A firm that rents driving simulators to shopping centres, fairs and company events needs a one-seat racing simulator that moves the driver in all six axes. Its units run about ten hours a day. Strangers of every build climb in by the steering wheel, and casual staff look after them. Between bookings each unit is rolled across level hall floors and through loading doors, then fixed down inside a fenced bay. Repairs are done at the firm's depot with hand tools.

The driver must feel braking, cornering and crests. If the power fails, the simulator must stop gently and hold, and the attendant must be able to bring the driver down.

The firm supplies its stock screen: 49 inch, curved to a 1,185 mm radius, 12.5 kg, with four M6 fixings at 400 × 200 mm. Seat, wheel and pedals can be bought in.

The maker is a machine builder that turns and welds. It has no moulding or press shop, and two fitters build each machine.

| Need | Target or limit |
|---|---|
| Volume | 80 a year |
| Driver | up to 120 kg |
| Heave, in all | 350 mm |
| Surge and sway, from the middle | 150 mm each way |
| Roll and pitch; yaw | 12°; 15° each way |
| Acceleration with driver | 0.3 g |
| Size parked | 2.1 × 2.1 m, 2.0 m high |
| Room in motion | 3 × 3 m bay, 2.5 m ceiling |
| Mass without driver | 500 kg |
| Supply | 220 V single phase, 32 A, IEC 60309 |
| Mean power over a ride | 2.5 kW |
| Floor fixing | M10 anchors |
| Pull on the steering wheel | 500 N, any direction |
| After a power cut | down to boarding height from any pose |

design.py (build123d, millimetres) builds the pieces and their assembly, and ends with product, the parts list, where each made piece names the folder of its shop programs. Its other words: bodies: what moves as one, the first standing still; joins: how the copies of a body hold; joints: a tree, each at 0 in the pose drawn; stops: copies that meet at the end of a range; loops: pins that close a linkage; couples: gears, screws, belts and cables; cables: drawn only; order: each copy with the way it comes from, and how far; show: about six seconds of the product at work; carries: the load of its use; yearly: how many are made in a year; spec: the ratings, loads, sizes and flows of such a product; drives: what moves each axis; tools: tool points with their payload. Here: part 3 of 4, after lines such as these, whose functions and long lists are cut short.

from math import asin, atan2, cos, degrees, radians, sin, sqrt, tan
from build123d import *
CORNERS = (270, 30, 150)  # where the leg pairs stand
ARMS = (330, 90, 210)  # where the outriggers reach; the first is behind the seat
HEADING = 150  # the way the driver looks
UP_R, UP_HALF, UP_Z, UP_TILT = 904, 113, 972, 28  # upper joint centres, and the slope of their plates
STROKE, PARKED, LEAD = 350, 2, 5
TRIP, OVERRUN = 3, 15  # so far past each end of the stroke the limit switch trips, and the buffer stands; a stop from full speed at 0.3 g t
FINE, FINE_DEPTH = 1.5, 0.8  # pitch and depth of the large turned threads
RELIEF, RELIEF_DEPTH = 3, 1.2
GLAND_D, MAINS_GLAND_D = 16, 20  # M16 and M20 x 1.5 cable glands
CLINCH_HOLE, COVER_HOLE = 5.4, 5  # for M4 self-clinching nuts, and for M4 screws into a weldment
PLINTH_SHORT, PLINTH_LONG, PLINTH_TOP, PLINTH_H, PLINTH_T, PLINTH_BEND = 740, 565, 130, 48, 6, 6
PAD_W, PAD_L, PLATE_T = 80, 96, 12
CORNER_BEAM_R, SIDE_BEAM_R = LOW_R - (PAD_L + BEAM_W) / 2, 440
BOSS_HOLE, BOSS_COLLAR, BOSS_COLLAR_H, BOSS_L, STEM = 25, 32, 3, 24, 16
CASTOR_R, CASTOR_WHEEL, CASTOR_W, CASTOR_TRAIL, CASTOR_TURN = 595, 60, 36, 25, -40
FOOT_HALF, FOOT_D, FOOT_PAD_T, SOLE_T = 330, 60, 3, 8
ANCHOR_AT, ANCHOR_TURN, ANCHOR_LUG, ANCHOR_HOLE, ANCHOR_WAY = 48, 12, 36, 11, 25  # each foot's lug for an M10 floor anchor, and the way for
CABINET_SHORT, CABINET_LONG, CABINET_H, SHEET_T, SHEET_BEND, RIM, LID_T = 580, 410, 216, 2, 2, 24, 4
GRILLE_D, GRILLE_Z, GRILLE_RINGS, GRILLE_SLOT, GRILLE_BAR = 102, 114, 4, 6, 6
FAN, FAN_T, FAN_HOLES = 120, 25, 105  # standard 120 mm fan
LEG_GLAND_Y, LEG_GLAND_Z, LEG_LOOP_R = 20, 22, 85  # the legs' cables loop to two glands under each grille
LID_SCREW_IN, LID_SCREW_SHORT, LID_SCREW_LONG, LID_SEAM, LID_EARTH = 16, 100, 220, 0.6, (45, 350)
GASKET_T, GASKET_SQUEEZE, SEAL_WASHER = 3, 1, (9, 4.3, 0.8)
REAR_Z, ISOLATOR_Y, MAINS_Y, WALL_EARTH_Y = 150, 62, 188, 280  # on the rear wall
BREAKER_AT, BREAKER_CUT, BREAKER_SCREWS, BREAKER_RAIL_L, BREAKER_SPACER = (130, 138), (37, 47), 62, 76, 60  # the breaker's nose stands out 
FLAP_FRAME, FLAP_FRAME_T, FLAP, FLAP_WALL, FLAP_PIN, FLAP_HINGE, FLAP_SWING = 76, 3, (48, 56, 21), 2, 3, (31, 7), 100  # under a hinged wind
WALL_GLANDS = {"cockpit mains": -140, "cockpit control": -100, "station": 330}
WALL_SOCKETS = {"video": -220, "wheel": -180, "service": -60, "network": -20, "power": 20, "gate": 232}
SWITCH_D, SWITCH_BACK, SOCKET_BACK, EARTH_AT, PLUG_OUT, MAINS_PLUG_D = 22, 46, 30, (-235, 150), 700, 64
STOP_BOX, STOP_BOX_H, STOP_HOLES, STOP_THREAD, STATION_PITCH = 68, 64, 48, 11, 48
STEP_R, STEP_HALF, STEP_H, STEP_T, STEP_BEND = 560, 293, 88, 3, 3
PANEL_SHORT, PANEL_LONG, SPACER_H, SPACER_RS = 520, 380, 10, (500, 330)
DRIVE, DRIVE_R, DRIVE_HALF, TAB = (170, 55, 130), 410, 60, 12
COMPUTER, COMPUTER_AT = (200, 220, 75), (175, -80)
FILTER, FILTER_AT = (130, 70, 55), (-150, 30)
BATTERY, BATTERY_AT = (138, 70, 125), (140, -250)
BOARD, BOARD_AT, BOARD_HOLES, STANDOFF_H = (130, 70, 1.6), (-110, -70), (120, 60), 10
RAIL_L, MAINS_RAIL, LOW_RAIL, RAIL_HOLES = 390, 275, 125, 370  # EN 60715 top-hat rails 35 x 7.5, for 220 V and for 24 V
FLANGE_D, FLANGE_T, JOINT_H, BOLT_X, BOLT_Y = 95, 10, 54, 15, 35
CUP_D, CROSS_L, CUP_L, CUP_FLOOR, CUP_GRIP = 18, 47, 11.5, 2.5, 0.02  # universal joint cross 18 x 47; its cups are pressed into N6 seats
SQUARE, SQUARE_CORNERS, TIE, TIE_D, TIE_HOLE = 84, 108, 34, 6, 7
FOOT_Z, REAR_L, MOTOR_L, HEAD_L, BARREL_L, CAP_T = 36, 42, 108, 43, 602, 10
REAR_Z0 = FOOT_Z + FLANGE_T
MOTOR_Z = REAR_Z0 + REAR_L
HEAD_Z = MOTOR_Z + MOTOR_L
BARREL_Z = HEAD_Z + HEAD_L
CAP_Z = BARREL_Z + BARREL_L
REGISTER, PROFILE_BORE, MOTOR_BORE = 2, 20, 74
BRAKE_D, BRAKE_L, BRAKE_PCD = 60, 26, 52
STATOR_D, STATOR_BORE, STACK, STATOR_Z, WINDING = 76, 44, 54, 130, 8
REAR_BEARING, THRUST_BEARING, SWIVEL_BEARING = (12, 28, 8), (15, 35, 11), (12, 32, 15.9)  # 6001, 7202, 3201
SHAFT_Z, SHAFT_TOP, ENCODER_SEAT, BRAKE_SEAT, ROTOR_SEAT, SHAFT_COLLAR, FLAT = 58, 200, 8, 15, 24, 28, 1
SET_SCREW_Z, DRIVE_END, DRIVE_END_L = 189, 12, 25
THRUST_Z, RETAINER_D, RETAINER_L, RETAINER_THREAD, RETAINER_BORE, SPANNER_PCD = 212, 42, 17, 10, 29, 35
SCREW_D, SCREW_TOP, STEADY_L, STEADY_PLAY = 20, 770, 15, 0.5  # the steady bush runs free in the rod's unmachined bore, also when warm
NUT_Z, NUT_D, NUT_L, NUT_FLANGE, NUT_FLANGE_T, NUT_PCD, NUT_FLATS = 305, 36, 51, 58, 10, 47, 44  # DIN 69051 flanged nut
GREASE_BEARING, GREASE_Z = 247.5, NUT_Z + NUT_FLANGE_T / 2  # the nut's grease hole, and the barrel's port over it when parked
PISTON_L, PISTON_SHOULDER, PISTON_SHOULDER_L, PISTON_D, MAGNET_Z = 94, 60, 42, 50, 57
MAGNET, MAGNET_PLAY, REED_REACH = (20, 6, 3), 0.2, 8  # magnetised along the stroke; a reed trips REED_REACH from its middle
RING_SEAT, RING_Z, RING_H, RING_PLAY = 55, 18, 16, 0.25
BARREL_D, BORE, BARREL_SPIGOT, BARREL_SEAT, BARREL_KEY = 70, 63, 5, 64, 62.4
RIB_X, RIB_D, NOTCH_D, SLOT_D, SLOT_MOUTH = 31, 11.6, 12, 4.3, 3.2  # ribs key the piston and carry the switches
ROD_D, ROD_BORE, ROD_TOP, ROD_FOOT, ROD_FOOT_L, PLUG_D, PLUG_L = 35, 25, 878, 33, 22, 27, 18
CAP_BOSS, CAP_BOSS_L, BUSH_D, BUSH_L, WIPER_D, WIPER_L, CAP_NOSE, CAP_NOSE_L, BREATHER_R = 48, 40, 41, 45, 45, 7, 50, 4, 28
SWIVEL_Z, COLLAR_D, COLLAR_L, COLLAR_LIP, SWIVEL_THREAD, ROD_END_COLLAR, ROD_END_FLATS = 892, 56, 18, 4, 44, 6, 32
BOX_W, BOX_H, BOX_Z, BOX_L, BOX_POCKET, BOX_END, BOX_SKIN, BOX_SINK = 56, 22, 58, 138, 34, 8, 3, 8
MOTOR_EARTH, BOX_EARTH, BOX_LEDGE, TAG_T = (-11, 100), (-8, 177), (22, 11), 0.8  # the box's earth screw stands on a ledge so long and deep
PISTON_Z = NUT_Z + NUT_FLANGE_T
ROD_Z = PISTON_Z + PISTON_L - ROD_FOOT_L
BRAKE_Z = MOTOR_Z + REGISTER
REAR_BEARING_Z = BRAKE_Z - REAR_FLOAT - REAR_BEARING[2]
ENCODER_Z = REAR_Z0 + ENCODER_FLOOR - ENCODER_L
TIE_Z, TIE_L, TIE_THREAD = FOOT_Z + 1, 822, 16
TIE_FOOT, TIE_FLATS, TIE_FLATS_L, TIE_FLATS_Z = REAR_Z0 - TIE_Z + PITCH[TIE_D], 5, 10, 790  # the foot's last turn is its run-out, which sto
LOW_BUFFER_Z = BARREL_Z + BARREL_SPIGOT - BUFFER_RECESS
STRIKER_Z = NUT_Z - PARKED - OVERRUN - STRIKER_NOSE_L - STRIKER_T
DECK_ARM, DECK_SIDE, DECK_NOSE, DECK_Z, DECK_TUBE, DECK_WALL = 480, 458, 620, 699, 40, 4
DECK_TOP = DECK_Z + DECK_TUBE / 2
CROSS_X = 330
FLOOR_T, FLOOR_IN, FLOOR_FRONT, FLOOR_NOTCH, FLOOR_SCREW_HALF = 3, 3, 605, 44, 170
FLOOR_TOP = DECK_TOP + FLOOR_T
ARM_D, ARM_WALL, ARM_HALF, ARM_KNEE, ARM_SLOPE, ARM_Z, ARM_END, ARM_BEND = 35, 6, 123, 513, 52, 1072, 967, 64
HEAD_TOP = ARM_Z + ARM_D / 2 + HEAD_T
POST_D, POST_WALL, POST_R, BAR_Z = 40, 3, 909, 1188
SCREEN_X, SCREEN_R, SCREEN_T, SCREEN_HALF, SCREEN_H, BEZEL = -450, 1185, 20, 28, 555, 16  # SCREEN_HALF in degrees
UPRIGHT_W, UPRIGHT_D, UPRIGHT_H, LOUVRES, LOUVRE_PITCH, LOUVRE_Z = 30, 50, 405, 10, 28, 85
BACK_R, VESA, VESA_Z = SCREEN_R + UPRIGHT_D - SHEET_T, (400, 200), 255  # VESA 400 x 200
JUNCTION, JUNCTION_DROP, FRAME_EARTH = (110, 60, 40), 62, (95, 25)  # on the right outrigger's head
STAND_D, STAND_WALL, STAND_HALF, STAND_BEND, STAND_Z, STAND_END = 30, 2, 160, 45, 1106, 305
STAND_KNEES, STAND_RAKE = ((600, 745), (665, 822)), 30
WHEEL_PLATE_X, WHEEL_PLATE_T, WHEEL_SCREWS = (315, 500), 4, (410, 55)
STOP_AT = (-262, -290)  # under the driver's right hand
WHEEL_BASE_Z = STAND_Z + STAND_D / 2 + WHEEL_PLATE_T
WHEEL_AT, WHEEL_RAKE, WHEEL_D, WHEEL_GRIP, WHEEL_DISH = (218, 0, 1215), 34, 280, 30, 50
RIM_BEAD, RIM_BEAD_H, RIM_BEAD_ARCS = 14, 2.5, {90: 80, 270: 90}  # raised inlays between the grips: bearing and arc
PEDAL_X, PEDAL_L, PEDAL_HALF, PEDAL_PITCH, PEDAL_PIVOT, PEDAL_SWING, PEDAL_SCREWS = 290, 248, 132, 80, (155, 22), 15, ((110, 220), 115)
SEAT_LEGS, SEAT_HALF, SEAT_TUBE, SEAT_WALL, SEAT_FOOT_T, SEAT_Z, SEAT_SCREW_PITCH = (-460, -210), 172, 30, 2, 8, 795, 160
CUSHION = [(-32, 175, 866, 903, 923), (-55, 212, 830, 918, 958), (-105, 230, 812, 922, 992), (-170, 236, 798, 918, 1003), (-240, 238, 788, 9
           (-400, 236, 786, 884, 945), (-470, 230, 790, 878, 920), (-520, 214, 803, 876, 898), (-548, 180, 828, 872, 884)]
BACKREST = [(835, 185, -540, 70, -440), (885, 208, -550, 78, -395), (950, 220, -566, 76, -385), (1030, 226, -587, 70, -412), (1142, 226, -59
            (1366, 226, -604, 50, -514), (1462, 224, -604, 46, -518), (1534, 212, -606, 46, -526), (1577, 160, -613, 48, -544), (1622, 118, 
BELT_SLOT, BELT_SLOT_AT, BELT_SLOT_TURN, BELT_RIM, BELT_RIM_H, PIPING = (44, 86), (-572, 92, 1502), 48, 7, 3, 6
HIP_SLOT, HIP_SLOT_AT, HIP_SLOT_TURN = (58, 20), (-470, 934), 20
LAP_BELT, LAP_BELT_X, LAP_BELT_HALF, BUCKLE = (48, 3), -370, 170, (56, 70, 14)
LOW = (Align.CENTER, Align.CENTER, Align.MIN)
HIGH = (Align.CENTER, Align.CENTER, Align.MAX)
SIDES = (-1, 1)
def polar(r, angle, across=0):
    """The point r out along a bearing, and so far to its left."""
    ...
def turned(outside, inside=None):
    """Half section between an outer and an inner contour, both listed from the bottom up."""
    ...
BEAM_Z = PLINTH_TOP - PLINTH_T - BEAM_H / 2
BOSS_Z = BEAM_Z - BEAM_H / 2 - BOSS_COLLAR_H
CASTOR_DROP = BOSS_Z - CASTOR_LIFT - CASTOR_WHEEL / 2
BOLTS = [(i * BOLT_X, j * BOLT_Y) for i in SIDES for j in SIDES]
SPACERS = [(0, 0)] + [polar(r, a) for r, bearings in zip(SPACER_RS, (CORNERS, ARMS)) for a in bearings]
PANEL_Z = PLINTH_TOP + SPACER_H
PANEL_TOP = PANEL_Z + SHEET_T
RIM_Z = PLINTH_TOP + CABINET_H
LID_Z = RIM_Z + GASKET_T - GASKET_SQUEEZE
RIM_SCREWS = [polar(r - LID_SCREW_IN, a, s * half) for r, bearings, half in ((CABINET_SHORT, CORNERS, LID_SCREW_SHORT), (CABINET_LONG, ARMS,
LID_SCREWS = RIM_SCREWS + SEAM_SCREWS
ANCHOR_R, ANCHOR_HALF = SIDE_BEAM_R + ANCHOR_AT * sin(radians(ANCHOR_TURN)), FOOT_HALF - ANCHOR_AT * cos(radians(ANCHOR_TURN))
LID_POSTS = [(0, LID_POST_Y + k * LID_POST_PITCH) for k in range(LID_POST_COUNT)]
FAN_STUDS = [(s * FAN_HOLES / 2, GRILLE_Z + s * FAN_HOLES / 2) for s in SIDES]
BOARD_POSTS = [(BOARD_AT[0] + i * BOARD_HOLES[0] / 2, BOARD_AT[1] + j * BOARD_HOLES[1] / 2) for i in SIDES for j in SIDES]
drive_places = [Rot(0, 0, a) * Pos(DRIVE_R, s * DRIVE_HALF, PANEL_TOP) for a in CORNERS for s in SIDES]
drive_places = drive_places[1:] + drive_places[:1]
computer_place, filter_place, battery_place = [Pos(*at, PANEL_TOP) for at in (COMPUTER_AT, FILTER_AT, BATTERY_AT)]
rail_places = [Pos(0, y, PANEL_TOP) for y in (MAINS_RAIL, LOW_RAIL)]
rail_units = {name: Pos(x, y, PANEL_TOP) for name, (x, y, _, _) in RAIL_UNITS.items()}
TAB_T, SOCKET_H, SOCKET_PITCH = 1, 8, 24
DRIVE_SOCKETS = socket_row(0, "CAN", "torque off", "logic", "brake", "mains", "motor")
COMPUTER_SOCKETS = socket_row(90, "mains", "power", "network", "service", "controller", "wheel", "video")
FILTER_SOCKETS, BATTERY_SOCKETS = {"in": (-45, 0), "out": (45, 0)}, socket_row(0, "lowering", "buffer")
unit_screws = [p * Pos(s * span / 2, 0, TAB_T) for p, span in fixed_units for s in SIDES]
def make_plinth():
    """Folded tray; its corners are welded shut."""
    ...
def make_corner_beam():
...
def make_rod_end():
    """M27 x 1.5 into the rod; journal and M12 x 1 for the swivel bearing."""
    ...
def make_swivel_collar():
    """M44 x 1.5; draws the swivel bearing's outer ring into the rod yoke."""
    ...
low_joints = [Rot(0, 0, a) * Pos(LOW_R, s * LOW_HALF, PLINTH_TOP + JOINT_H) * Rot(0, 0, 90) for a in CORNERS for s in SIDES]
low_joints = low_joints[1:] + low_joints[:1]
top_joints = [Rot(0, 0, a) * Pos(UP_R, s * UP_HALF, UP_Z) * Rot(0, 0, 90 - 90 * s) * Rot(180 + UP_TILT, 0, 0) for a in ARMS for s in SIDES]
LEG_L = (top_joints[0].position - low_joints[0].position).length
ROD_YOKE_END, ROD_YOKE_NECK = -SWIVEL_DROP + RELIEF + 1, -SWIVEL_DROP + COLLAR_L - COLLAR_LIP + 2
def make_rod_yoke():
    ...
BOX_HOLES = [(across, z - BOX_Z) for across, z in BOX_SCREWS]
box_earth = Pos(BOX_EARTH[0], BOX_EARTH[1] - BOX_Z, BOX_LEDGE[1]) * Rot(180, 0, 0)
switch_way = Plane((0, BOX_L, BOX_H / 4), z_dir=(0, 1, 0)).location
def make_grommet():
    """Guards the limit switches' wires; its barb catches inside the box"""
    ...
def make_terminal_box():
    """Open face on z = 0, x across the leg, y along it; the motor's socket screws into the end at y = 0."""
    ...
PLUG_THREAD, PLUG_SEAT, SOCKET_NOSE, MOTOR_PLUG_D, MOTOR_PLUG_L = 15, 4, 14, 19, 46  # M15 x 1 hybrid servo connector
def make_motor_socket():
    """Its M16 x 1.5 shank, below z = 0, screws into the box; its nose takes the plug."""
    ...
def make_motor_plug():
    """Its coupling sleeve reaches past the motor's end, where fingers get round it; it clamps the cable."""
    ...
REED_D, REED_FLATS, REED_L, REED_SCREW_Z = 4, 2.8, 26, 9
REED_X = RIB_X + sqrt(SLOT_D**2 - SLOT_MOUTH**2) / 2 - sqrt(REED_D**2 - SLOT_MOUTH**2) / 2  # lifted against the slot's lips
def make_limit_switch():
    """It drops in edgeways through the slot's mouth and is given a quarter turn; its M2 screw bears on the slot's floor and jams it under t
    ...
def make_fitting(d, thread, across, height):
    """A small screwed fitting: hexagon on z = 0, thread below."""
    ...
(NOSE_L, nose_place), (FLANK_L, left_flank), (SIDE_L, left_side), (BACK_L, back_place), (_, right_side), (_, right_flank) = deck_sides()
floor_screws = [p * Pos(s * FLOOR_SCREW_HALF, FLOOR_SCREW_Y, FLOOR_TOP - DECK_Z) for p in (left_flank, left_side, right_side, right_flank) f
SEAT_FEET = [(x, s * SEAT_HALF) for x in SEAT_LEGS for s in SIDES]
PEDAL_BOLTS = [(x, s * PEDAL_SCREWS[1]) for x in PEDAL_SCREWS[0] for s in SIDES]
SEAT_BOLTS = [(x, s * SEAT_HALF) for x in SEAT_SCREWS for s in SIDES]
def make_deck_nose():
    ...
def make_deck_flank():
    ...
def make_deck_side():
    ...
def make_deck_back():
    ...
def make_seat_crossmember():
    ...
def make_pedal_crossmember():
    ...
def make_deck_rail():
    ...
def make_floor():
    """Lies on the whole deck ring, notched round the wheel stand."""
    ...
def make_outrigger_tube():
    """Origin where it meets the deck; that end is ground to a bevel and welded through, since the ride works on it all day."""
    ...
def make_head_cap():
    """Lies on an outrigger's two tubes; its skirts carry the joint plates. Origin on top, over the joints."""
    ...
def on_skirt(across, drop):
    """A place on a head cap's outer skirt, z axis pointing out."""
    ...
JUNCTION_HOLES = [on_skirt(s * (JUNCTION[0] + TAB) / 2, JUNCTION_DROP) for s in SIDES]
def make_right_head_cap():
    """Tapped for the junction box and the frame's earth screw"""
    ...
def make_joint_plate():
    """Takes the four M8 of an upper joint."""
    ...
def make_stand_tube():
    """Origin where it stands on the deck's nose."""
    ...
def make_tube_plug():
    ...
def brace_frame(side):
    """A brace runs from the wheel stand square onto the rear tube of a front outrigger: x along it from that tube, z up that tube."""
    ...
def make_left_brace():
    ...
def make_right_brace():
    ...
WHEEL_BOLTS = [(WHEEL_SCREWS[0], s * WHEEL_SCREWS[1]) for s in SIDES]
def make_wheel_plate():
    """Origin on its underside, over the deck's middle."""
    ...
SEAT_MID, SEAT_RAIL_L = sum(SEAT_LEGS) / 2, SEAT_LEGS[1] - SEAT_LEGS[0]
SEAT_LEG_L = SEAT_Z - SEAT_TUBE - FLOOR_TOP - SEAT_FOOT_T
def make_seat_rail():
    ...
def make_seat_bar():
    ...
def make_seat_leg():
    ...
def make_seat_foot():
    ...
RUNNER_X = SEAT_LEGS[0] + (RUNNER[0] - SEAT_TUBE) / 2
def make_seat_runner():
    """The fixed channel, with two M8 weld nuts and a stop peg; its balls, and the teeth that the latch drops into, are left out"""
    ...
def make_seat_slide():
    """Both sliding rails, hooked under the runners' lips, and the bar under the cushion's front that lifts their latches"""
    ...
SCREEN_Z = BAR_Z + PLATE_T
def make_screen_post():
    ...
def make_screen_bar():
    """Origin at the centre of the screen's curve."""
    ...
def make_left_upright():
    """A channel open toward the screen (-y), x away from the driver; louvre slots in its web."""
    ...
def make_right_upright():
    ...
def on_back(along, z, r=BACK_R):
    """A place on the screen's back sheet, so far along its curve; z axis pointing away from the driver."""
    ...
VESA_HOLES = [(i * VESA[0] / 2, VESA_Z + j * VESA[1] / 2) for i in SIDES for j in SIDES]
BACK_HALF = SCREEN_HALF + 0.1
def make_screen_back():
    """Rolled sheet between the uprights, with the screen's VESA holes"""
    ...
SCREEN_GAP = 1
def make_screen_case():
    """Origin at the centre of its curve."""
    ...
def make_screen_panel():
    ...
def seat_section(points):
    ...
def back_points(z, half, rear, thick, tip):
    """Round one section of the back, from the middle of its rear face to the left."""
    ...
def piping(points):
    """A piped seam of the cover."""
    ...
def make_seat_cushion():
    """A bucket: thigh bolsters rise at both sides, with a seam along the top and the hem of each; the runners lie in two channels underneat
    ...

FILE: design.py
def make_seat_back():
    """High back with wings, headrest, two rimmed belt slots and a slot over each hip; a seam runs up each side of its rear panel."""
    sections = [back_points(*row) for row in BACKREST]
    proud = loft([seat_section(back_points(z, half + BELT_RIM_H, rear - BELT_RIM_H, thick + 2 * BELT_RIM_H, tip + BELT_RIM_H)) for z, half, rear, thick, tip in BACKREST], mode=Mode.PRIVATE)
    x, y, z = BELT_SLOT_AT
    slots = [Plane((x, s * y, z), x_dir=(*polar(1, 90 - s * BELT_SLOT_TURN), 0), z_dir=(*polar(1, -s * BELT_SLOT_TURN), 0)) for s in SIDES]
    with BuildPart() as back:
        with BuildSketch(*slots):
            RectangleRounded(*[size + 2 * BELT_RIM for size in BELT_SLOT], 16 + BELT_RIM)
        extrude(amount=70, both=True)
        add(proud, mode=Mode.INTERSECT)
        loft([seat_section(points) for points in sections])
        for s in SIDES:
            add(piping([points[2 * s] for points in sections[1:-6]]))
        with BuildSketch(*slots):
            RectangleRounded(*BELT_SLOT, 16)
        extrude(amount=80, both=True, mode=Mode.SUBTRACT)
        with BuildSketch(*[Plane.XZ.offset(s * (SEAT_HALF + 30)) for s in SIDES]):
            with Locations(HIP_SLOT_AT):
                SlotOverall(*HIP_SLOT, rotation=HIP_SLOT_TURN)
        extrude(amount=60, both=True, mode=Mode.SUBTRACT)
    return back.part


def make_seat():
    with BuildPart() as seat_:
        add(make_seat_cushion())
        add(make_seat_back())
    return seat_.part


def make_lap_belt():
    """Buckled, it lies in the bucket; its ends pass through the bolsters to the seat's steel frame"""
    z = max(face for x, _, _, face, _ in CUSHION if abs(x - LAP_BELT_X) <= LAP_BELT[0] + 2) + 6
    with BuildPart() as belt:
        with Locations((LAP_BELT_X, 0, z)):
            Box(LAP_BELT[0], 2 * LAP_BELT_HALF, LAP_BELT[1], align=LOW)
            Box(*BUCKLE, align=LOW)
        add(make_seat_cushion(), mode=Mode.SUBTRACT)
    return belt.part


wheel_place = Plane(WHEEL_AT, x_dir=(0, -1, 0), z_dir=(-cos(radians(WHEEL_RAKE)), 0, sin(radians(WHEEL_RAKE)))).location  # z toward the driver, y up
WHEEL_SHAFT = 24


def make_wheel_base():
    """Force-feedback unit; its lip hooks under the plate. Origin over the deck's middle, on the plate."""
    rear, under = WHEEL_PLATE_X[0] - 1, -WHEEL_PLATE_T - 0.5
    column = Pos(0, 0, -WHEEL_BASE_Z) * wheel_place
    with BuildPart() as base:
        with BuildSketch(Plane.XZ) as side:
            Polygon((488, 0), (462, 48), (436, 78), (400, 80), (392, 92), (322, 96), (262, 10), (232, -26), (246, -38), (336, -38), (336, under), (rear, under), (rear, 0), align=None)
            fillet([v for v in side.vertices() if v.Y > 40 or v.X < 250], 8)
        extrude(amount=120, both=True)
        with BuildSketch(Plane.XY.offset(-50)) as plan:
            Polygon((495, -120), (495, 120), (340, 120), (225, 55), (225, -55), (340, -120), align=None)
            fillet(plan.vertices(), 25)
        extrude(amount=200, mode=Mode.INTERSECT)
        with Locations(column * Pos(0, 0, -WHEEL_DISH - 12)):
            Cylinder(44, 55, align=HIGH)
            Cylinder(200, 100, align=LOW, mode=Mode.SUBTRACT)
            Hole(WHEEL_SHAFT / 2 + 0.05, 40)
        with Locations(*WHEEL_BOLTS):
            Hole(6 / 2, 14)
    return base.part


def make_wheel_rim():
    with BuildPart() as rim:
        Torus((WHEEL_D - WHEEL_GRIP) / 2, WHEEL_GRIP / 2)
        for bearing, arc in RIM_BEAD_ARCS.items():
            with BuildSketch(Plane.XZ.rotated((0, 0, bearing - arc / 2))):
                with Locations(((WHEEL_D - WHEEL_GRIP) / 2, (WHEEL_GRIP - RIM_BEAD) / 2 + RIM_BEAD_H)):
                    Circle(RIM_BEAD / 2)
            revolve(axis=Axis.Z, revolution_arc=arc)
    return rim.part


SPOKE_T = 6
BUTTONS = [(s * x, y) for s in SIDES for x, y in ((64, 30), (52, -44))]


def make_wheel_spokes():
    """Hub, shaft, shift paddles and three metal spokes, the lower one forked."""
    reach = WHEEL_D / 2 - WHEEL_GRIP / 2
    with BuildPart() as spokes:
        with BuildSketch():
            Polygon((reach, -14), (reach, 16), (78, 22), (70, 46), (0, 38), (0, -62), (8, -64), (10, -reach + 1), (40, -reach + 7), (32, -62), (64, -60), (76, -18), align=None)
            mirror(about=Plane.YZ)
        extrude(amount=SPOKE_T / 2, both=True)
        Torus(reach, WHEEL_GRIP / 2, mode=Mode.SUBTRACT)
        revolve(turned([(WHEEL_SHAFT, -WHEEL_DISH - 50), (WHEEL_SHAFT, -WHEEL_DISH - 11.5), (70, -WHEEL_DISH - 11.5), (76, 8), (66, 14), (50, 14), (46, 11)]), Axis.Z)
        with BuildSketch(Plane.XY.offset(-32)):
            Rectangle(160, 30)
            with GridLocations(164, 0, 2, 1):
                SlotOverall(100, 24, rotation=90)
        extrude(amount=-3)
    return spokes.part


def make_wheel_button():
    with BuildPart() as button:
        revolve(turned([(24, 0), (24, 3), (20, 5)]), Axis.Z)
    return button.part


PEDAL_ARM, PEDAL_PIN, PEDAL_SOLE, PEDAL_LEDGE = 14, 8, 16, 8


def make_pedal_base():
    """A sole, and on it the heel plate and spring housing; origin on the floor at its rear edge."""
    with BuildPart() as base:
        with BuildSketch(Plane.XZ):
            Polygon((0, 0), (PEDAL_L, 0), (PEDAL_L, 40), (230, 56), (165, 54), (110, 26), (0, 8), align=None)
        extrude(amount=PEDAL_HALF, both=True)
        fillet(base.edges().filter_by(Axis.Z), 7)
        with Locations(*[(PEDAL_L / 2, s * PEDAL_HALF, PEDAL_SOLE) for s in SIDES]):
            Box(PEDAL_L, 2 * PEDAL_LEDGE, PEDAL_L, align=LOW, mode=Mode.SUBTRACT)
        with Locations(*[(PEDAL_PIVOT[0] + 4, k * PEDAL_PITCH, 6) for k in (-1, 0, 1)]):
            Box(56, PEDAL_ARM + 0.4, 60, align=LOW, mode=Mode.SUBTRACT)
        with Locations((PEDAL_PIVOT[0], 0, PEDAL_PIVOT[1])):
            Cylinder(PEDAL_PIN / 2, 2 * PEDAL_HALF - 20, rotation=(90, 0, 0))
        with Locations(*PEDAL_BOLTS):
            Hole(6 / 2, 14)
    return base.part


def make_pedal():
    """Origin on its pivot."""
    with BuildPart() as pedal:
        with BuildSketch(Plane.XZ):
            Circle(11)
            Polygon((-9, 0), (9, 0), (10, 65), (-6, 49), align=None)
            Circle(PEDAL_PIN / 2 + 0.05, mode=Mode.SUBTRACT)
        extrude(amount=PEDAL_ARM / 2, both=True)
        with BuildSketch(Plane((-3, 0, 57), x_dir=(0, 1, 0), z_dir=(-cos(radians(35)), 0, sin(radians(35))))):
            RectangleRounded(54, 72, 10)
            with GridLocations(30, 22, 2, 3):
                Circle(4, mode=Mode.SUBTRACT)
        extrude(amount=4, both=True)
    return pedal.part


# ================================================================ standard parts
def make_cap_screw(d, length):
    """ISO 4762"""
    head = {3: 5.5, 4: 7, 5: 8.5, 6: 10, 8: 13}[d]
    with BuildPart() as screw:
        revolve(turned([(0.8 * d, -length), (d, 0.1 * d - length), (d, 0), (head, 0), (head, 0.9 * d), (0.9 * head, d)]), Axis.Z)
        with BuildSketch(Plane.XY.offset(d)):
            RegularPolygon(0.39 * d, 6, major_radius=False)
        extrude(amount=-0.55 * d, mode=Mode.SUBTRACT)
    return screw.part


def make_button_screw(d, length):
    """ISO 7380"""
    with BuildPart() as screw:
        revolve(turned([(0.8 * d, -length), (d, 0.1 * d - length), (d, 0), (1.9 * d, 0), (1.9 * d, 0.1 * d), (1.4 * d, 0.4 * d), (0.8 * d, 0.55 * d)]), Axis.Z)
        with BuildSketch(Plane.XY.offset(0.55 * d)):
            RegularPolygon(0.3 * d, 6, major_radius=False)
        extrude(amount=-0.35 * d, mode=Mode.SUBTRACT)
    return screw.part


def make_sunk_screw(d, length):
    """ISO 10642"""
    with BuildPart() as screw:
        revolve(turned([(0.8 * d, -length), (d, 0.1 * d - length), (d, -0.62 * d), (2.24 * d, 0)]), Axis.Z)
        with BuildSketch():
            RegularPolygon(0.3 * d, 6, major_radius=False)
        extrude(amount=-0.44 * d, mode=Mode.SUBTRACT)
    return screw.part


def make_set_screw(d, length):
    """ISO 4026"""
    with BuildPart() as screw:
        revolve(turned([(0.7 * d, -length), (d, 0.15 * d - length), (d, 0)]), Axis.Z)
        with BuildSketch():
            RegularPolygon(d / 4, 6, major_radius=False)
        extrude(amount=-0.4 * d, mode=Mode.SUBTRACT)
    return screw.part


def make_nut(d, across, height):
    with BuildPart() as nut:
        with BuildSketch():
            RegularPolygon(across / 2, 6, major_radius=False)
            Circle(d / 2, mode=Mode.SUBTRACT)
        extrude(amount=height)
    return nut.part


def make_lock_nut(d, across, height, collar):
    """ISO 10511"""
    with BuildPart() as nut:
        add(make_nut(d, across, height))
        revolve(turned([(0.94 * across, height), (0.8 * across, collar)], [(d, height), (d, collar)]), Axis.Z)
    return nut.part


def make_clinch_nut():
    """M4; its shank, below z = 0, is pressed into the sheet."""
    with BuildPart() as nut:
        revolve(turned([(CLINCH_HOLE, -0.9), (CLINCH_HOLE, 0), (7.9, 0), (7.9, 2)], [(4, -0.9), (4, 2)]), Axis.Z)
    return nut.part


def make_panel_spacer():
    """Hexagon spacer, M4 stud below and M4 socket above."""
    with BuildPart() as spacer:
        with BuildSketch():
            RegularPolygon(8 / 2, 6, major_radius=False)
        extrude(amount=SPACER_H)
        Cylinder(4 / 2, 6, align=HIGH)
        with Locations((0, 0, SPACER_H)):
            Hole(4 / 2, 7)
    return spacer.part


def make_pin(d, length):
    with BuildPart() as pin:
        Cylinder(d / 2, length, align=LOW)
    return pin.part


def make_gland(d):
    across, shank, height, bore = {16: (19, 8, 25, 10), 20: (24, 9, 29, 13.5)}[d]
    neck, cap = d - 0.8, across + 2.2
    with BuildPart() as gland:
        revolve(turned([(d, -shank), (d, 0), (neck, 0), (neck, 5.5), (cap, 5.5), (cap, height - 6), (neck, height)], [(bore, -shank), (bore, height)]), Axis.Z)
        add(make_nut(bore, across, 3.5))
    return gland.part

# ================================================================ where everything stands
FLIP = Rot(180, 0, 0)
Z = Vector(0, 0, 1)


def axes(place):
    plane = Plane(place)
    return plane.x_dir, plane.y_dir, plane.z_dir


class Leg:
    """The frames of one leg, between its lower and its upper joint."""

    def __init__(self, number, low, top):
        self.number, self.low, self.top = number, low, top
        self.foot, self.head = low.position, top.position
        self.along = (self.head - self.foot).normalized()
        self.foot_pin, self.head_pin = axes(low)[1], axes(top)[1]
        self.foot_stub, self.head_stub = (self.along.cross(pin).normalized() for pin in (self.foot_pin, self.head_pin))
        self.foot_cross = Plane(self.foot, x_dir=self.foot_pin, z_dir=self.foot_pin.cross(self.foot_stub)).location
        self.head_cross = Plane(self.head, x_dir=self.head_pin, z_dir=self.head_stub.cross(self.head_pin)).location
        self.foot_yoke = Plane(self.foot, x_dir=self.foot_stub.cross(-self.along), z_dir=-self.along).location
        self.rod_yoke = Plane(self.head, x_dir=self.head_stub.cross(self.along), z_dir=self.along).location
        upper = self.foot_stub if self.foot_stub.Z > 0 else -self.foot_stub
        inner = self.along.cross(upper) * (1 if self.along.cross(upper).dot(self.foot) < 0 else -1)
        self.frame = Plane(self.foot, x_dir=upper - inner, z_dir=self.along).location  # x looks up and out, away from the cabinet
        self.rod = self.frame * Pos(0, 0, LEG_L - round(LEG_L))


legs = [Leg(k + 1, low, top) for k, (low, top) in enumerate(zip(low_joints, top_joints))]


def in_legs(*places, frame="frame"):
    """The same places in each of the six legs; a number is a height along the leg."""
    return [getattr(leg, frame) * (p if isinstance(p, Location) else Pos(0, 0, p)) for leg in legs for p in places]


def in_crosses(*places):
    return in_legs(*places, frame="foot_cross") + in_legs(*places, frame="head_cross")


def outward(x, y, start):
    """On a trunnion of a cross, so far from its centre."""
    return Plane((x * start, y * start, 0), z_dir=(x, y, 0)).location


TRUNNIONS = [(s, 0) for s in SIDES] + [(0, s) for s in SIDES]
box_place = Plane((SQUARE / 2, 0, BOX_Z), x_dir=(0, 1, 0), z_dir=(1, 0, 0)).location
socket_place = box_place * Plane((0, 0, BOX_H / 2), z_dir=(0, -1, 0)).location
SWITCH_ZS = [PISTON_Z + MAGNET_Z - PARKED + end for end in (-TRIP - REED_REACH, STROKE + TRIP + REED_REACH)]
THRUST_ZS = (THRUST_Z, THRUST_Z + THRUST_BEARING[2])

corner_frames, arm_frames = [Rot(0, 0, a) for a in CORNERS], [Rot(0, 0, a) for a in ARMS]
grille_walls = [f * Pos(CABINET_SHORT, 0, PLINTH_TOP) for f in corner_frames]
right_wall, rear_wall, left_wall = [f * Pos(CABINET_LONG, 0, PLINTH_TOP) for f in arm_frames]
castor_bosses = [f * Pos(CASTOR_R, 0, BOSS_Z) for f in corner_frames]
foot_bosses = [f * Pos(SIDE_BEAM_R, s * FOOT_HALF, BOSS_Z) for f in arm_frames for s in SIDES]
feet = [b * Pos(0, 0, -BOSS_Z) * Rot(0, 0, (ANCHOR_TURN - 90) * s) for b, s in zip(foot_bosses, SIDES * 3)]
castors = [b * Rot(0, 0, CASTOR_TURN) for b in castor_bosses]


def on_wall(wall, y, z, out=0, way=1):
    """A place on a cabinet wall's outer face, z axis pointing out (or in)."""
    return wall * Plane((out, y, z), x_dir=(0, 1, 0), z_dir=(way, 0, 0)).location


leg_glands = [on_wall(w, s * LEG_GLAND_Y, LEG_GLAND_Z) for w in grille_walls for s in SIDES]
leg_glands = leg_glands[1:] + leg_glands[:1]
wall_glands, wall_sockets = [{name: on_wall(rear_wall, y, REAR_Z) for name, y in ys.items()} for ys in (WALL_GLANDS, WALL_SOCKETS)]
cabinet_glands = [*leg_glands, *wall_glands.values()]
mains_gland, isolator_place = [on_wall(rear_wall, y, REAR_Z) for y in (MAINS_Y, ISOLATOR_Y)]
window_place = on_wall(rear_wall, *BREAKER_AT)
breaker_place = window_place * Pos(0, 0, -SHEET_T - BREAKER_SPACER - TAB_T)
breaker_posts = [breaker_place * Pos(s * BREAKER_SCREWS / 2, 0, TAB_T) for s in SIDES]
plug_place = Plane((-MAINS_Y, PLUG_OUT, MAINS_PLUG_D / 2), x_dir=(1, 0, 0), z_dir=(0, 1, 0)).location
station_place = Pos(-WALL_GLANDS["station"], PLUG_OUT + STOP_BOX / 2)
lid_halves = [Pos(0, 0, LID_Z), Pos(0, 0, LID_Z + LID_T) * Rot(0, 180, 0)]
fan_walls = grille_walls[:2]

cockpit = Rot(0, 0, HEADING)
screen_centre = cockpit * Pos(SCREEN_X, 0, SCREEN_Z)
uprights = [screen_centre * Rot(0, 0, s * BACK_HALF) * Pos(BACK_R + SHEET_T, s * UPRIGHT_W) for s in (1, -1)]
rear_head, right_head, left_head = [f * Pos(UP_R, 0, HEAD_TOP) for f in arm_frames]
junction_place, frame_earth = right_head * on_skirt(0, JUNCTION_DROP), right_head * on_skirt(*FRAME_EARTH)

screw_earths = in_legs(on_box_face(*MOTOR_EARTH), box_place * box_earth) + [frame_earth]
stud_earths = [Pos(*EARTH_AT, PANEL_TOP), on_wall(rear_wall, WALL_EARTH_Y, REAR_Z, -SHEET_T, -1), *[Pos(s * LID_EARTH[0], LID_EARTH[1], LID_Z) * FLIP for s in (1, -1)]]
earths = screw_earths + stud_earths
driver_stop = cockpit * Pos(*STOP_AT, FLOOR_TOP)
wheel = cockpit * wheel_place
pedal_places = [cockpit * Pos(PEDAL_X + PEDAL_PIVOT[0], k * PEDAL_PITCH, FLOOR_TOP + PEDAL_PIVOT[1]) for k in (1, 0, -1)]
SEAT_RAIL_Z = SEAT_Z - SEAT_TUBE / 2


def behind(place, sheet):
    """On the far side of a sheet, facing away from it."""
    return place * Pos(0, 0, -sheet) * FLIP


def copies(piece, places):
    return [place * piece for place in places]


if __name__ == "__main__":
    assembly = Compound(children=[
        Pos(0, 0, PLINTH_TOP) * make_plinth(),  # Plinth-1
        *copies(make_corner_beam(), [f * Pos(CORNER_BEAM_R, 0, BEAM_Z) * Rot(0, 0, 90) for f in corner_frames]),  # Corner beam
        *copies(make_side_beam(), [f * Pos(SIDE_BEAM_R, 0, BEAM_Z) * Rot(0, 0, 90) for f in arm_frames]),  # Side beam
        *copies(make_joint_pad(), [j * Pos(0, 0, -JOINT_H - PLINTH_T - PLATE_T) for j in low_joints]),  # Joint pad
        *copies(make_foot_boss(), castor_bosses + foot_bosses),  # Foot boss
        *copies(make_castor_fork(), castors),  # Castor fork
        *copies(make_castor_wheel(), [c * Pos(CASTOR_TRAIL, 0, -CASTOR_DROP) * Rot(90, 0, 0) for c in castors]),  # Castor wheel
        *copies(make_levelling_foot(), feet),  # Levelling foot
        *copies(make_foot_pad(), feet),  # Foot pad
        *copies(make_nut(STEM, 24, 8), [b * FLIP for b in foot_bosses]),  # Foot nut
        *copies(make_grille_wall(), grille_walls),  # Grille wall
        *copies(make_side_wall(), [right_wall, left_wall]),  # Side wall
        rear_wall * make_rear_wall(),  # Rear wall-1
        *copies(make_step(), [right_wall, rear_wall]),  # Step
        left_wall * make_vented_step(),  # Vented step-1
        *copies(make_anchor_plug(), [f * Pos(ANCHOR_R, s * ANCHOR_HALF, PLINTH_TOP + STEP_H) for f in arm_frames for s in SIDES]),  # Anchor plug
        *copies(make_lid_post(), [Pos(x, y, PLINTH_TOP) for x, y in LID_POSTS]),  # Lid post
        Pos(0, 0, RIM_Z) * make_lid_bar(),  # Lid bar-1
        *copies(make_sunk_screw(5, 16), [Pos(x, y, RIM_Z) for x, y in LID_POSTS]),  # Bar screw
        Pos(0, 0, RIM_Z) * make_lid_gasket(),  # Lid gasket-1
        *copies(make_cabinet_lid(), lid_halves),  # Cabinet lid
        *copies(make_clinch_nut(), [behind(Pos(x, y, RIM_Z), SHEET_T) for x, y in RIM_SCREWS] + [behind(p, TAB_T + SHEET_T) for p in unit_screws]),  # Clinch nut
        *copies(make_tube(*SEAL_WASHER), [Pos(x, y, LID_Z + LID_T) for x, y in LID_SCREWS]),  # Lid washer
        *copies(make_button_screw(4, 12), [Pos(x, y, LID_Z + LID_T + SEAL_WASHER[2]) for x, y in LID_SCREWS]),  # Lid screw
        *copies(make_panel_spacer(), [Pos(x, y, PLINTH_TOP) for x, y in SPACERS]),  # Panel spacer
        Pos(0, 0, PANEL_Z) * make_electrical_panel(),  # Electrical panel-1
        *copies(make_cap_screw(4, 8), [Pos(x, y, PANEL_TOP) for x, y in SPACERS]),  # Panel screw
        *copies(make_cased_unit(DRIVE, DRIVE_SOCKETS.values(), 9), drive_places),  # Servo drive
        computer_place * make_cased_unit(COMPUTER, COMPUTER_SOCKETS.values(), 12),  # Computer-1
        filter_place * make_cased_unit(FILTER, FILTER_SOCKETS.values()),  # Mains filter-1
        battery_place * make_cased_unit(BATTERY, BATTERY_SOCKETS.values()),  # Battery-1
        *copies(make_din_rail(RAIL_L, RAIL_HOLES), rail_places),  # DIN rail
        *copies(make_cap_screw(4, 6), unit_screws),  # Unit screw
        rail_units["terminals"] * make_rail_unit("terminals"),  # Terminal block-1
        rail_units["monitor"] * make_rail_unit("monitor"),  # Mains monitor-1
        breaker_place * make_breaker(),  # Breaker-1
        breaker_place * make_din_rail(BREAKER_RAIL_L, BREAKER_SCREWS),  # Breaker rail-1
        *copies(make_breaker_spacer(), breaker_posts),  # Breaker spacer
        *copies(make_cap_screw(4, 8), [behind(p, TAB_T) for p in breaker_posts]),  # Rail screw
        window_place * make_window_frame(),  # Window frame-1
        window_place * make_window_flap(),  # Window flap-1
        *copies(make_button_screw(4, 12), [window_place * Pos(s * BREAKER_SCREWS / 2, 0, FLAP_FRAME_T) for s in SIDES]),  # Window screw
        *copies(make_rail_unit("contactor 1"), [rail_units["contactor 1"], rail_units["contactor 2"]]),  # Contactor
        rail_units["fuses"] * make_rail_unit("fuses"),  # Fuse holder-1
        rail_units["relay"] * make_rail_unit("relay"),  # Safety relay-1
        rail_units["signals"] * make_rail_unit("signals"),  # Signal terminals-1
        rail_units["supply"] * make_rail_unit("supply"),  # Power supply-1
        rail_units["buffer"] * make_rail_unit("buffer"),  # Buffer module-1
        rail_units["controller"] * make_rail_unit("controller"),  # Motion controller-1
        *copies(make_tube(4.2, 3, STANDOFF_H), [Pos(x, y, PANEL_Z) for x, y in BOARD_POSTS]),  # Board standoff
        Pos(*BOARD_AT, PANEL_Z + STANDOFF_H) * make_brake_board(),  # Brake board-1
        *copies(make_cap_screw(3, 6), [Pos(x, y, PANEL_Z + STANDOFF_H + BOARD[2]) for x, y in BOARD_POSTS]),  # Board screw
        *copies(make_fan(), [on_wall(w, 0, GRILLE_Z, -SHEET_T, -1) for w in fan_walls]),  # Fan
        *copies(make_pin(4, 35), [on_wall(w, y, z, 0, -1) for w in fan_walls for y, z in FAN_STUDS]),  # Fan stud
        *copies(make_nut(4, 7, 3.2), [on_wall(w, y, z, -SHEET_T - FAN_T, -1) for w in fan_walls for y, z in FAN_STUDS]),  # Fan nut
        *copies(make_gland(GLAND_D), cabinet_glands),  # Cabinet gland
        *copies(make_nut(GLAND_D, 20, 4), [behind(g, SHEET_T) for g in cabinet_glands]),  # Gland nut
        mains_gland * make_gland(MAINS_GLAND_D),  # Mains gland-1
        behind(mains_gland, SHEET_T) * make_nut(MAINS_GLAND_D, 26, 5),  # Mains gland nut-1
        station_place * make_operator_station(),  # Operator station-1
        driver_stop * make_stop_button(),  # Stop button-1
        *copies(make_cap_screw(4, 12), [behind(driver_stop * Pos(x, y), FLOOR_T) for x, y in STOP_BOLTS]),  # Stop screw
        isolator_place * make_isolator(),  # Isolator-1
        wall_sockets["video"] * make_panel_socket((14, 5)),  # Video socket-1
        *copies(make_panel_socket((12.5, 5.1)), [wall_sockets["wheel"], wall_sockets["service"]]),  # USB socket
        wall_sockets["network"] * make_panel_socket((11.7, 8.3)),  # Network socket-1
        wall_sockets["power"] * make_power_button(),  # Power button-1
        wall_sockets["gate"] * make_panel_socket((9, 9)),  # Gate socket-1
        *copies(make_nut(SWITCH_D, 28, 6), [behind(p, SHEET_T) for p in (isolator_place, *wall_sockets.values())]),  # Switch nut
        *copies(make_pin(4, 12), [p * Pos(0, 0, -t) for p, t in zip(stud_earths, (SHEET_T, SHEET_T, LID_T, LID_T))]),  # Earth stud
        *copies(make_tube(8, 4.3, TAG_T), [p * Pos(0, 0, TAG_T) for p in earths]),  # Earth tag
        *copies(make_tube(8, 4.3, TAG_T), earths),  # Toothed washer
        *copies(make_cap_screw(4, 8), [p * Pos(0, 0, 2 * TAG_T) for p in screw_earths]),  # Earth screw
        *copies(make_nut(4, 7, 3.2), [p * Pos(0, 0, 2 * TAG_T) for p in stud_earths]),  # Earth nut
        plug_place * make_mains_plug(),  # Mains plug-1
        *copies(make_base_yoke(), low_joints),  # Base yoke
        *copies(make_flange_yoke(), top_joints),  # Flange yoke
        *copies(make_cap_screw(8, 30), [behind(j * Pos(x, y, -JOINT_H), PLINTH_T + PLATE_T) for j in low_joints for x, y in BOLTS]),  # Foot bolt
        *copies(make_cap_screw(8, 20), [j * Pos(x, y, FLANGE_T - JOINT_H) for j in top_joints for x, y in BOLTS]),  # Head bolt
        *copies(make_cross(), in_crosses(0)),  # Cross
        *copies(make_needle_cup(), in_crosses(*[outward(x, y, CUP_START) for x, y in TRUNNIONS])),  # Needle cup
        *copies(make_circlip(), in_crosses(*[outward(x, y, CROSS_L / 2) for x, y in TRUNNIONS])),  # Circlip
        *copies(make_foot_yoke(), in_legs(0, frame="foot_yoke")),  # Foot yoke
        *copies(make_rear_housing(), in_legs(REAR_Z0)),  # Rear housing
        *copies(make_encoder_head(), in_legs(ENCODER_Z)),  # Encoder head
        *copies(make_encoder_disc(), in_legs(ENCODER_Z)),  # Encoder disc
        *copies(make_cap_screw(3, 20), in_legs(*[Pos(x, y, ENCODER_Z) * FLIP for x, y in ENCODER_SCREWS])),  # Encoder screw
        *copies(make_inner_ring(REAR_BEARING, 17.1), in_legs(REAR_BEARING_Z)),  # Rear bearing inner ring
        *copies(make_outer_ring(REAR_BEARING, 17.1), in_legs(REAR_BEARING_Z)),  # Rear bearing outer ring
        *copies(make_brake_body(), in_legs(BRAKE_Z)),  # Brake body
        *copies(make_brake_disc(), in_legs(BRAKE_Z)),  # Brake disc
        *copies(make_cap_screw(4, 35), in_legs(*[Pos(x, y, BRAKE_Z + BRAKE_L) for x, y in BRAKE_SCREWS])),  # Brake screw
        *copies(make_motor_housing(), in_legs(MOTOR_Z)),  # Motor housing
        *copies(make_stator(), in_legs(STATOR_Z)),  # Stator
        *copies(make_rotor(), in_legs(STATOR_Z)),  # Rotor
        *copies(make_rotor_shaft(), in_legs(SHAFT_Z)),  # Rotor shaft
        *copies(make_set_screw(6, 8), in_legs(Plane((DRIVE_END / 2 - FLAT + 8, 0, SET_SCREW_Z), z_dir=(1, 0, 0)).location)),  # Set screw
        *copies(make_bearing_head(), in_legs(HEAD_Z)),  # Bearing head
        *copies(make_inner_ring(THRUST_BEARING, 22.7), in_legs(*THRUST_ZS)),  # Thrust bearing inner ring
        *copies(make_outer_ring(THRUST_BEARING, 22.7), in_legs(*THRUST_ZS)),  # Thrust bearing outer ring
        *copies(make_bearing_retainer(), in_legs(THRUST_Z - RETAINER_L)),  # Bearing retainer
        *copies(make_locknut(), in_legs(THRUST_Z - LOCKNUT_L)),  # Locknut
        *copies(make_ball_screw(), in_legs(SHAFT_TOP)),  # Ball screw
        *copies(make_key(), in_legs(key_place)),  # Key
        *copies(make_steady_bush(), in_legs(SCREW_TOP)),  # Steady bush
        *copies(make_steady_clip(), in_legs(SCREW_TOP + STEADY_L)),  # Steady clip
        *copies(make_ball_nut(), in_legs(NUT_Z, frame="rod")),  # Ball nut
        *copies(make_cap_screw(6, 20), in_legs(*[Pos(x, y, NUT_Z) * FLIP for x, y in NUT_SCREWS], frame="rod")),  # Nut screw
        *copies(make_piston(), in_legs(PISTON_Z, frame="rod")),  # Piston
        *copies(make_guide_shoe(), in_legs(*[Pos(0, 0, PISTON_Z + RING_Z + RING_PLAY / 2) * Rot(0, 0, a) for a in (0, 180)], frame="rod")),  # Guide shoe
        *copies(make_magnet(), in_legs(Pos(0, 0, PISTON_Z) * magnet_place.location, frame="rod")),  # Magnet
        *copies(make_lower_buffer(), in_legs(LOW_BUFFER_Z)),  # Lower buffer
        *copies(make_striker(), in_legs(STRIKER_Z)),  # Striker
        *copies(make_upper_buffer(), in_legs(PISTON_Z + PISTON_L, frame="rod")),  # Upper buffer
        *copies(make_rod(), in_legs(ROD_Z, frame="rod")),  # Rod
        *copies(make_barrel(), in_legs(BARREL_Z)),  # Barrel
        *copies(make_fitting(6, 3, 8, 3), in_legs(grease_place(BARREL_D, GREASE_Z))),  # Grease plug
        *copies(make_limit_switch(), in_legs(*[Pos(REED_X, 0, z) for z in SWITCH_ZS])),  # Limit switch
        *copies(make_set_screw(2, 3), in_legs(*[Plane((RIB_X - SLOT_D / 2 + 3.1, 0, z + REED_SCREW_Z), z_dir=(1, 0, 0)).location for z in SWITCH_ZS])),  # Switch screw
        *copies(make_front_cap(), in_legs(CAP_Z)),  # Front cap
        *copies(make_guide_bush(), in_legs(CAP_Z - CAP_BOSS_L)),  # Guide bush
        *copies(make_wiper(), in_legs(CAP_Z + CAP_TOP - WIPER_L)),  # Wiper
        *copies(make_fitting(5, 4, 8, 7), in_legs(Pos(0, 0, CAP_Z) * breather_place)),  # Breather
        *copies(make_tie_rod(), in_legs(*[Pos(x, y, TIE_Z) for x, y in TIES])),  # Tie rod
        *copies(make_lock_nut(TIE_D, 10, 5.2, 7), in_legs(*[Pos(x, y, CAP_Z + CAP_T) for x, y in TIES])),  # Tie nut
        *copies(make_rod_end(), in_legs(ROD_TOP, frame="rod")),  # Rod end
        *copies(make_inner_ring(SWIVEL_BEARING, 19), in_legs(SWIVEL_Z, frame="rod")),  # Swivel bearing inner ring
        *copies(make_outer_ring(SWIVEL_BEARING, 19), in_legs(SWIVEL_Z, frame="rod")),  # Swivel bearing outer ring
        *copies(make_lock_nut(12, 18, 10.8, 14.4), in_legs(SWIVEL_Z + SWIVEL_BEARING[2], frame="rod")),  # Swivel nut
        *copies(make_swivel_collar(), in_legs(SWIVEL_Z - COLLAR_LIP, frame="rod")),  # Swivel collar
        *copies(make_rod_yoke(), in_legs(0, frame="rod_yoke")),  # Rod yoke
        *copies(make_motor_plug(), in_legs(socket_place * Pos(0, 0, PLUG_SEAT))),  # Motor plug
        *copies(make_terminal_box(), in_legs(box_place)),  # Terminal box
        *copies(make_cap_screw(4, 20), in_legs(*[box_place * Pos(x, y, BOX_H - BOX_SINK) for x, y in BOX_HOLES])),  # Box screw
        *copies(make_motor_socket(), in_legs(socket_place)),  # Motor socket
        *copies(make_grommet(), in_legs(box_place * switch_way)),  # Grommet
        cockpit * nose_place * make_deck_nose(),  # Deck nose-1
        *copies(make_deck_flank(), [cockpit * left_flank, cockpit * right_flank]),  # Deck flank
        *copies(make_deck_side(), [cockpit * left_side, cockpit * right_side]),  # Deck side
        cockpit * back_place * make_deck_back(),  # Deck back-1
        cockpit * Pos(SEAT_LEGS[1], 0, DECK_Z) * Rot(0, 0, -90) * make_seat_crossmember(),  # Seat crossmember-1
        cockpit * Pos(CROSS_X, 0, DECK_Z) * Rot(0, 0, 90) * make_pedal_crossmember(),  # Pedal crossmember-1
        *copies(make_deck_rail(), [cockpit * Pos((CROSS_X + SEAT_LEGS[1]) / 2, s * SEAT_HALF, DECK_Z) for s in SIDES]),  # Deck rail
        *copies(make_outrigger_tube(), [f * Pos(DECK_ARM, s * ARM_HALF, DECK_Z) for f in arm_frames for s in SIDES]),  # Outrigger tube
        *copies(make_head_cap(), [rear_head, left_head]),  # Head cap
        right_head * make_right_head_cap(),  # Right head cap-1
        *copies(make_joint_plate(), [j * Pos(0, 0, -JOINT_H) * FLIP for j in top_joints]),  # Joint plate
        *copies(make_stand_tube(), [cockpit * Pos(STAND_KNEES[0][0], s * STAND_HALF, DECK_TOP) for s in (1, -1)]),  # Stand tube
        *copies(make_tube_plug(), [cockpit * Pos(STAND_END, s * STAND_HALF, STAND_Z) * Rot(0, -90, 0) for s in (1, -1)]),  # Tube plug
        cockpit * brace_frame(1)[0].location * make_left_brace(),  # Left brace-1
        cockpit * brace_frame(-1)[0].location * make_right_brace(),  # Right brace-1
        cockpit * Pos(0, 0, WHEEL_BASE_Z - WHEEL_PLATE_T) * make_wheel_plate(),  # Wheel plate-1
        *copies(make_screen_post(), [f * Pos(POST_R, 0, HEAD_TOP) for f in arm_frames[1:]]),  # Screen post
        screen_centre * Pos(0, 0, -PLATE_T) * make_screen_bar(),  # Screen bar-1
        uprights[0] * make_left_upright(),  # Left upright-1
        uprights[1] * make_right_upright(),  # Right upright-1
        screen_centre * make_screen_back(),  # Screen back-1
        cockpit * Pos(0, 0, DECK_TOP) * make_floor(),  # Floor-1
        *copies(make_button_screw(4, 8), [cockpit * p for p in floor_screws]),  # Floor screw
        *copies(make_seat_rail(), [cockpit * Pos(SEAT_MID, s * SEAT_HALF, SEAT_RAIL_Z) * Rot(0, 0, 90 - 90 * s) for s in SIDES]),  # Seat rail
        *copies(make_seat_bar(), [cockpit * Pos(x, 0, SEAT_RAIL_Z) * Rot(0, 0, -90 * s) for x, s in zip(SEAT_LEGS, SIDES)]),  # Seat bar
        *copies(make_seat_leg(), [cockpit * Pos(x, y, FLOOR_TOP + SEAT_FOOT_T + SEAT_LEG_L / 2) * Rot(0, 90, 0) for x, y in SEAT_FEET]),  # Seat leg
        *copies(make_seat_foot(), [cockpit * Pos(x, y, FLOOR_TOP) for x, y in SEAT_FEET]),  # Seat foot
        *copies(make_cap_screw(8, 16), [cockpit * Pos(x, y, DECK_TOP - DECK_WALL) * FLIP for x, y in SEAT_FEET]),  # Seat screw
        *copies(make_cap_screw(8, 10), [cockpit * Pos(x, y, SEAT_Z - SEAT_WALL) * FLIP for x, y in SEAT_BOLTS]),  # Runner screw
        *copies(make_seat_runner(), [cockpit * Pos(RUNNER_X, s * SEAT_HALF, SEAT_Z) for s in SIDES]),  # Seat runner
        cockpit * Pos(RUNNER_X, 0, SEAT_Z) * make_seat_slide(),  # Seat slide-1
        cockpit * make_seat(),  # Seat-1
        cockpit * make_lap_belt(),  # Lap belt-1
        cockpit * Pos(0, 0, WHEEL_BASE_Z) * make_wheel_base(),  # Wheel base-1
        wheel * make_wheel_spokes(),  # Wheel spokes-1
        wheel * make_wheel_rim(),  # Wheel rim-1

        *copies(make_wheel_button(), [wheel * Pos(x, y, SPOKE_T / 2) for x, y in BUTTONS]),  # Wheel button
        cockpit * Pos(PEDAL_X, 0, FLOOR_TOP) * make_pedal_base(),  # Pedal base-1
        *copies(make_pedal(), pedal_places),  # Pedal
        *copies(make_cap_screw(6, 12), [cockpit * Pos(x, y, WHEEL_BASE_Z - WHEEL_PLATE_T) * FLIP for x, y in WHEEL_BOLTS] + [cockpit * Pos(PEDAL_X + x, y, DECK_TOP) * FLIP for x, y in PEDAL_BOLTS]
                + [screen_centre * on_back(*at, BACK_R + SHEET_T) for at in VESA_HOLES]),  # Cockpit screw
        screen_centre * Pos(0, 0, SCREEN_GAP) * make_screen_case(),  # Screen case-1
        screen_centre * Pos(0, 0, SCREEN_GAP + BEZEL) * make_screen_panel(),  # Screen panel-1
        junction_place * make_cased_unit(JUNCTION),  # Junction box-1
        *copies(make_cap_screw(4, 8), [right_head * p * Pos(0, 0, TAB_T) for p in JUNCTION_HOLES]),  # Junction screw
    ])


# ================================================================ bill of pieces
RED, RED_PLASTIC, BLACK, STEEL = "#c8121e paint", "#c8121e plastic", "#141416 paint", "mild steel S235"
ALU, PROFILE, DARK_STEEL, BLACK_ANODISED = "aluminium 6061-T6", "aluminium 6063-T6", "blackened steel", "#1c1c1e anodised aluminium"


def thread(d, pitch, start, end, male=False):
    start, end = ((0, 0, p) if isinstance(p, (int, float)) else p for p in (start, end))
    return {"male": male, "d": d, "pitch": pitch, "from": list(start), "to": list(end)}


def made(material, finish, *names, **more):
    return {name: {"folder": name.lower().replace(" ", "_"), "material": material, "finish": finish, **more} for name in names}


def bought(what, grams=None, finish=None, **more):
    return {"bought": what, **({"grams": grams} if grams else {}), **({"finish": finish} if finish else {}), **more}


CASTOR, MOTOR, BALL_SCREW = "low machine castor with 60 x 36 nylon wheel and M16 stem, 250 kg", "frameless servo motor 76 mm, 750 W, 220 V, 2.4 N m", "rolled ball screw 20 x 5 C7 with flanged nut DIN 69051"
BRAKE, ENCODER = "spring-applied brake 24 V 8 W, 3.2 N m", "absolute encoder kit, 17 bit multi-turn, 5 V"
THRUST, SWIVEL = "angular contact ball bearing 7202 B 2RS", "double-row angular contact ball bearing 3201 2RS"
CROSS, FOOT = "universal joint cross 18 x 47, hardened and ground, with four sealed needle cups and a grease nipple", "bolt-down levelling foot M16, 60 mm sole with rubber pad and anchor lug"
SEAT, M22 = "racing seat with lap belt and a headrest that ends 868 mm over the cushion, on double-locking slide runners: steel frame, moulded foam and black cloth", [thread(SWITCH_D, 1, 0, -14, True)]
WHEEL, PEDALS, SCREEN = "force-feedback steering wheel 280 mm with 24 V motor, 2.1 N m", "pedal set with return springs and potentiometers", "curved screen 49 inch, 220 V 90 W"
WINDOW = "hinged window for a two-module breaker, IP54, with its seal"

pieces = {
    **made(STEEL, RED, "Plinth", "Corner beam", "Side beam", "Joint pad", "Foot boss", "Lid post", "Lid bar", "Cabinet lid", "Step", "Vented step", "Deck nose", "Deck flank", "Deck side", "Deck back", "Seat crossmember", "Pedal crossmember", "Deck rail",
           "Joint plate", "Stand tube", "Left brace", "Right brace", "Wheel plate", "Screen post", "Screen bar", "Seat rail", "Seat bar", "Seat leg", "Seat foot"),
    **made("structural steel S355", RED, "Outrigger tube", "Head cap", "Right head cap"),
    **made("steel DC01", RED, "Grille wall", "Side wall", "Rear wall", "Left upright", "Right upright", "Screen back"),
    **made("galvanised steel DX51D", "zinc steel", "Electrical panel"),
    **made(STEEL, "#9a9ba8 paint", "Floor"),
    **made("FR4", "green plastic", "Brake board"),
    **made("cast steel", DARK_STEEL, "Base yoke", "Flange yoke", "Foot yoke"),
    **made("cast steel", DARK_STEEL, "Rod yoke", threads=[thread(SWIVEL_THREAD, FINE, ROD_YOKE_END, ROD_YOKE_NECK - RELIEF, True)]),
    **made("steel C45", DARK_STEEL, "Rotor shaft"),
    **made("steel C45", DARK_STEEL, "Bearing retainer", threads=[thread(RETAINER_D, FINE, 0, RETAINER_THREAD, True)]),
    **made("steel C45", DARK_STEEL, "Swivel collar", threads=[thread(SWIVEL_THREAD, FINE, COLLAR_L, COLLAR_LIP + RELIEF)]),
    **made("steel C45", DARK_STEEL, "Tie rod", threads=[thread(TIE_D, 1, 0, TIE_FOOT, True), thread(TIE_D, 1, TIE_L, TIE_L - TIE_THREAD, True)]),
    **made("steel C45", "zinc steel", "Rod end", threads=[thread(PLUG_D, FINE, -PLUG_L, -RELIEF, True), thread(12, 1, ROD_END_TOP, JOURNAL_Z + SWIVEL_BEARING[2], True)]),
    **made("steel C45", "chrome", "Rod", threads=[thread(ROD_FOOT, FINE, 0, ROD_FOOT_L - RELIEF, True), thread(PLUG_D, FINE, ROD_L, ROD_L - ROD_THREAD)]),
    **made(PROFILE, BLACK_ANODISED, "Rear housing", "Motor housing", "Front cap"),
    **made(PROFILE, BLACK_ANODISED, "Bearing head", threads=[thread(RETAINER_D, FINE, -REGISTER, HEAD_THREAD_END)]),
    **made(PROFILE, "#8d8b83 anodised aluminium", "Barrel"),
    **made(ALU, BLACK_ANODISED, "Terminal box"),
    **made(ALU, "aluminium", "Piston", threads=[thread(ROD_FOOT, FINE, PISTON_L, PISTON_L - PISTON_THREAD)]),
    **made(ALU, "aluminium", "Striker"),
    **made("foam", "black rubber", "Lid gasket"),
    **made("acetal (POM)", "white plastic", "Guide shoe", "Steady bush"),
    **made("phosphor bronze", "bronze", "Guide bush"),
    **made("TPU", "#c9a23a plastic", "Lower buffer", "Upper buffer"),  # 95 Shore A
    "Castor fork": bought(CASTOR, 450, "zinc steel", threads=[thread(STEM, 2, 0, 20, True)]),
    "Castor wheel": bought(CASTOR, 130, "#2a2730 plastic"),
    "Levelling foot": bought(FOOT, 480, "zinc steel", threads=[thread(STEM, 2, 20, BOSS_Z + BOSS_L, True)]),
    "Foot pad": bought(FOOT, 13, "black rubber", material="rubber NBR"),
    "Panel spacer": bought("hexagon spacer M4 x 10", 4, "zinc steel", threads=[thread(4, 0.7, 0, -6, True), thread(4, 0.7, SPACER_H, SPACER_H - 7)]),
    "Servo drive": bought("AC servo drive 750 W, 220 V, 5 A (15 A peak), CANopen, safe torque off, 24 V logic supply, dynamic brake and built-in 60 W braking resistor", 1500, "#3a3d42 plastic"),
    "Computer": bought("small computer with graphics card, 220 V 300 W", 4200, BLACK),
    "Mains filter": bought("mains filter 250 V 36 A", 900, "zinc steel"),
    "Battery": bought("sealed lead-acid battery module 24 V 3.4 Ah, with two fused outlets", 3300, "#3a3d42 plastic"),
    "DIN rail": bought("top-hat rail EN 60715 35 x 7.5", 130, "zinc steel"),
    "Terminal block": bought("rail terminal block 41 A with earth terminals and 4 A fuses for the mains branches", 200, "grey plastic"),
    "Signal terminals": bought("rail terminal block 24 V with seven fused ways and the stop circuit's terminals", 150, "grey plastic"),
    "Breaker": bought("residual-current circuit breaker 230 V C32, 30 mA, type F", 200, "white plastic"),
    "Breaker rail": bought("top-hat rail EN 60715 35 x 7.5, 76 long", 25, "zinc steel"),
    "Breaker spacer": bought("hexagon spacer M4 x 60, female at both ends", 24, "zinc steel", threads=[thread(4, 0.7, 0, 10), thread(4, 0.7, BREAKER_SPACER, BREAKER_SPACER - 10)]),
    "Window frame": bought(WINDOW, 15, "black plastic", material="PC V0"),
    "Window flap": bought(WINDOW, 17, "clear", material="PC V0"),
    "Mains monitor": bought("rail undervoltage relay 230 V with two contacts, drops out within 20 ms", 70, "grey plastic"),
    "Contactor": bought("contactor 40 A with mirror contact, coil 24 V", 420, "grey plastic"),
    "Fuse holder": bought("six-way rail fuse holder 10 x 38 with 10 A slow fuses", 400, "white plastic"),
    "Safety relay": bought("two-channel safety relay 24 V with monitored reset, instant and delayed contacts", 320, "yellow plastic"),
    "Buffer module": bought("rail DC UPS 24 V 10 A with charger, deep-discharge cut-off, 10 min timer and cold-start input", 550, "aluminium"),
    "Power supply": bought("rail power supply 220 V to 24 V 10 A", 1000, "aluminium"),
    "Motion controller": bought("six-axis motion controller 24 V, CANopen and Ethernet", 350, "#3a3d42 plastic"),
    "Fan": bought("fan 120 x 25, 24 V 3 W, with filter mat", 160, "black plastic"),
    "Gland nut": bought("gland locknut M16 x 1.5", 4, "black plastic", threads=[thread(GLAND_D, FINE, 0, 4)]),
    "Mains gland": bought("cable gland M20 x 1.5 for 7 to 13 mm", 12, "black plastic", threads=[thread(MAINS_GLAND_D, FINE, 0, -9, True)]),
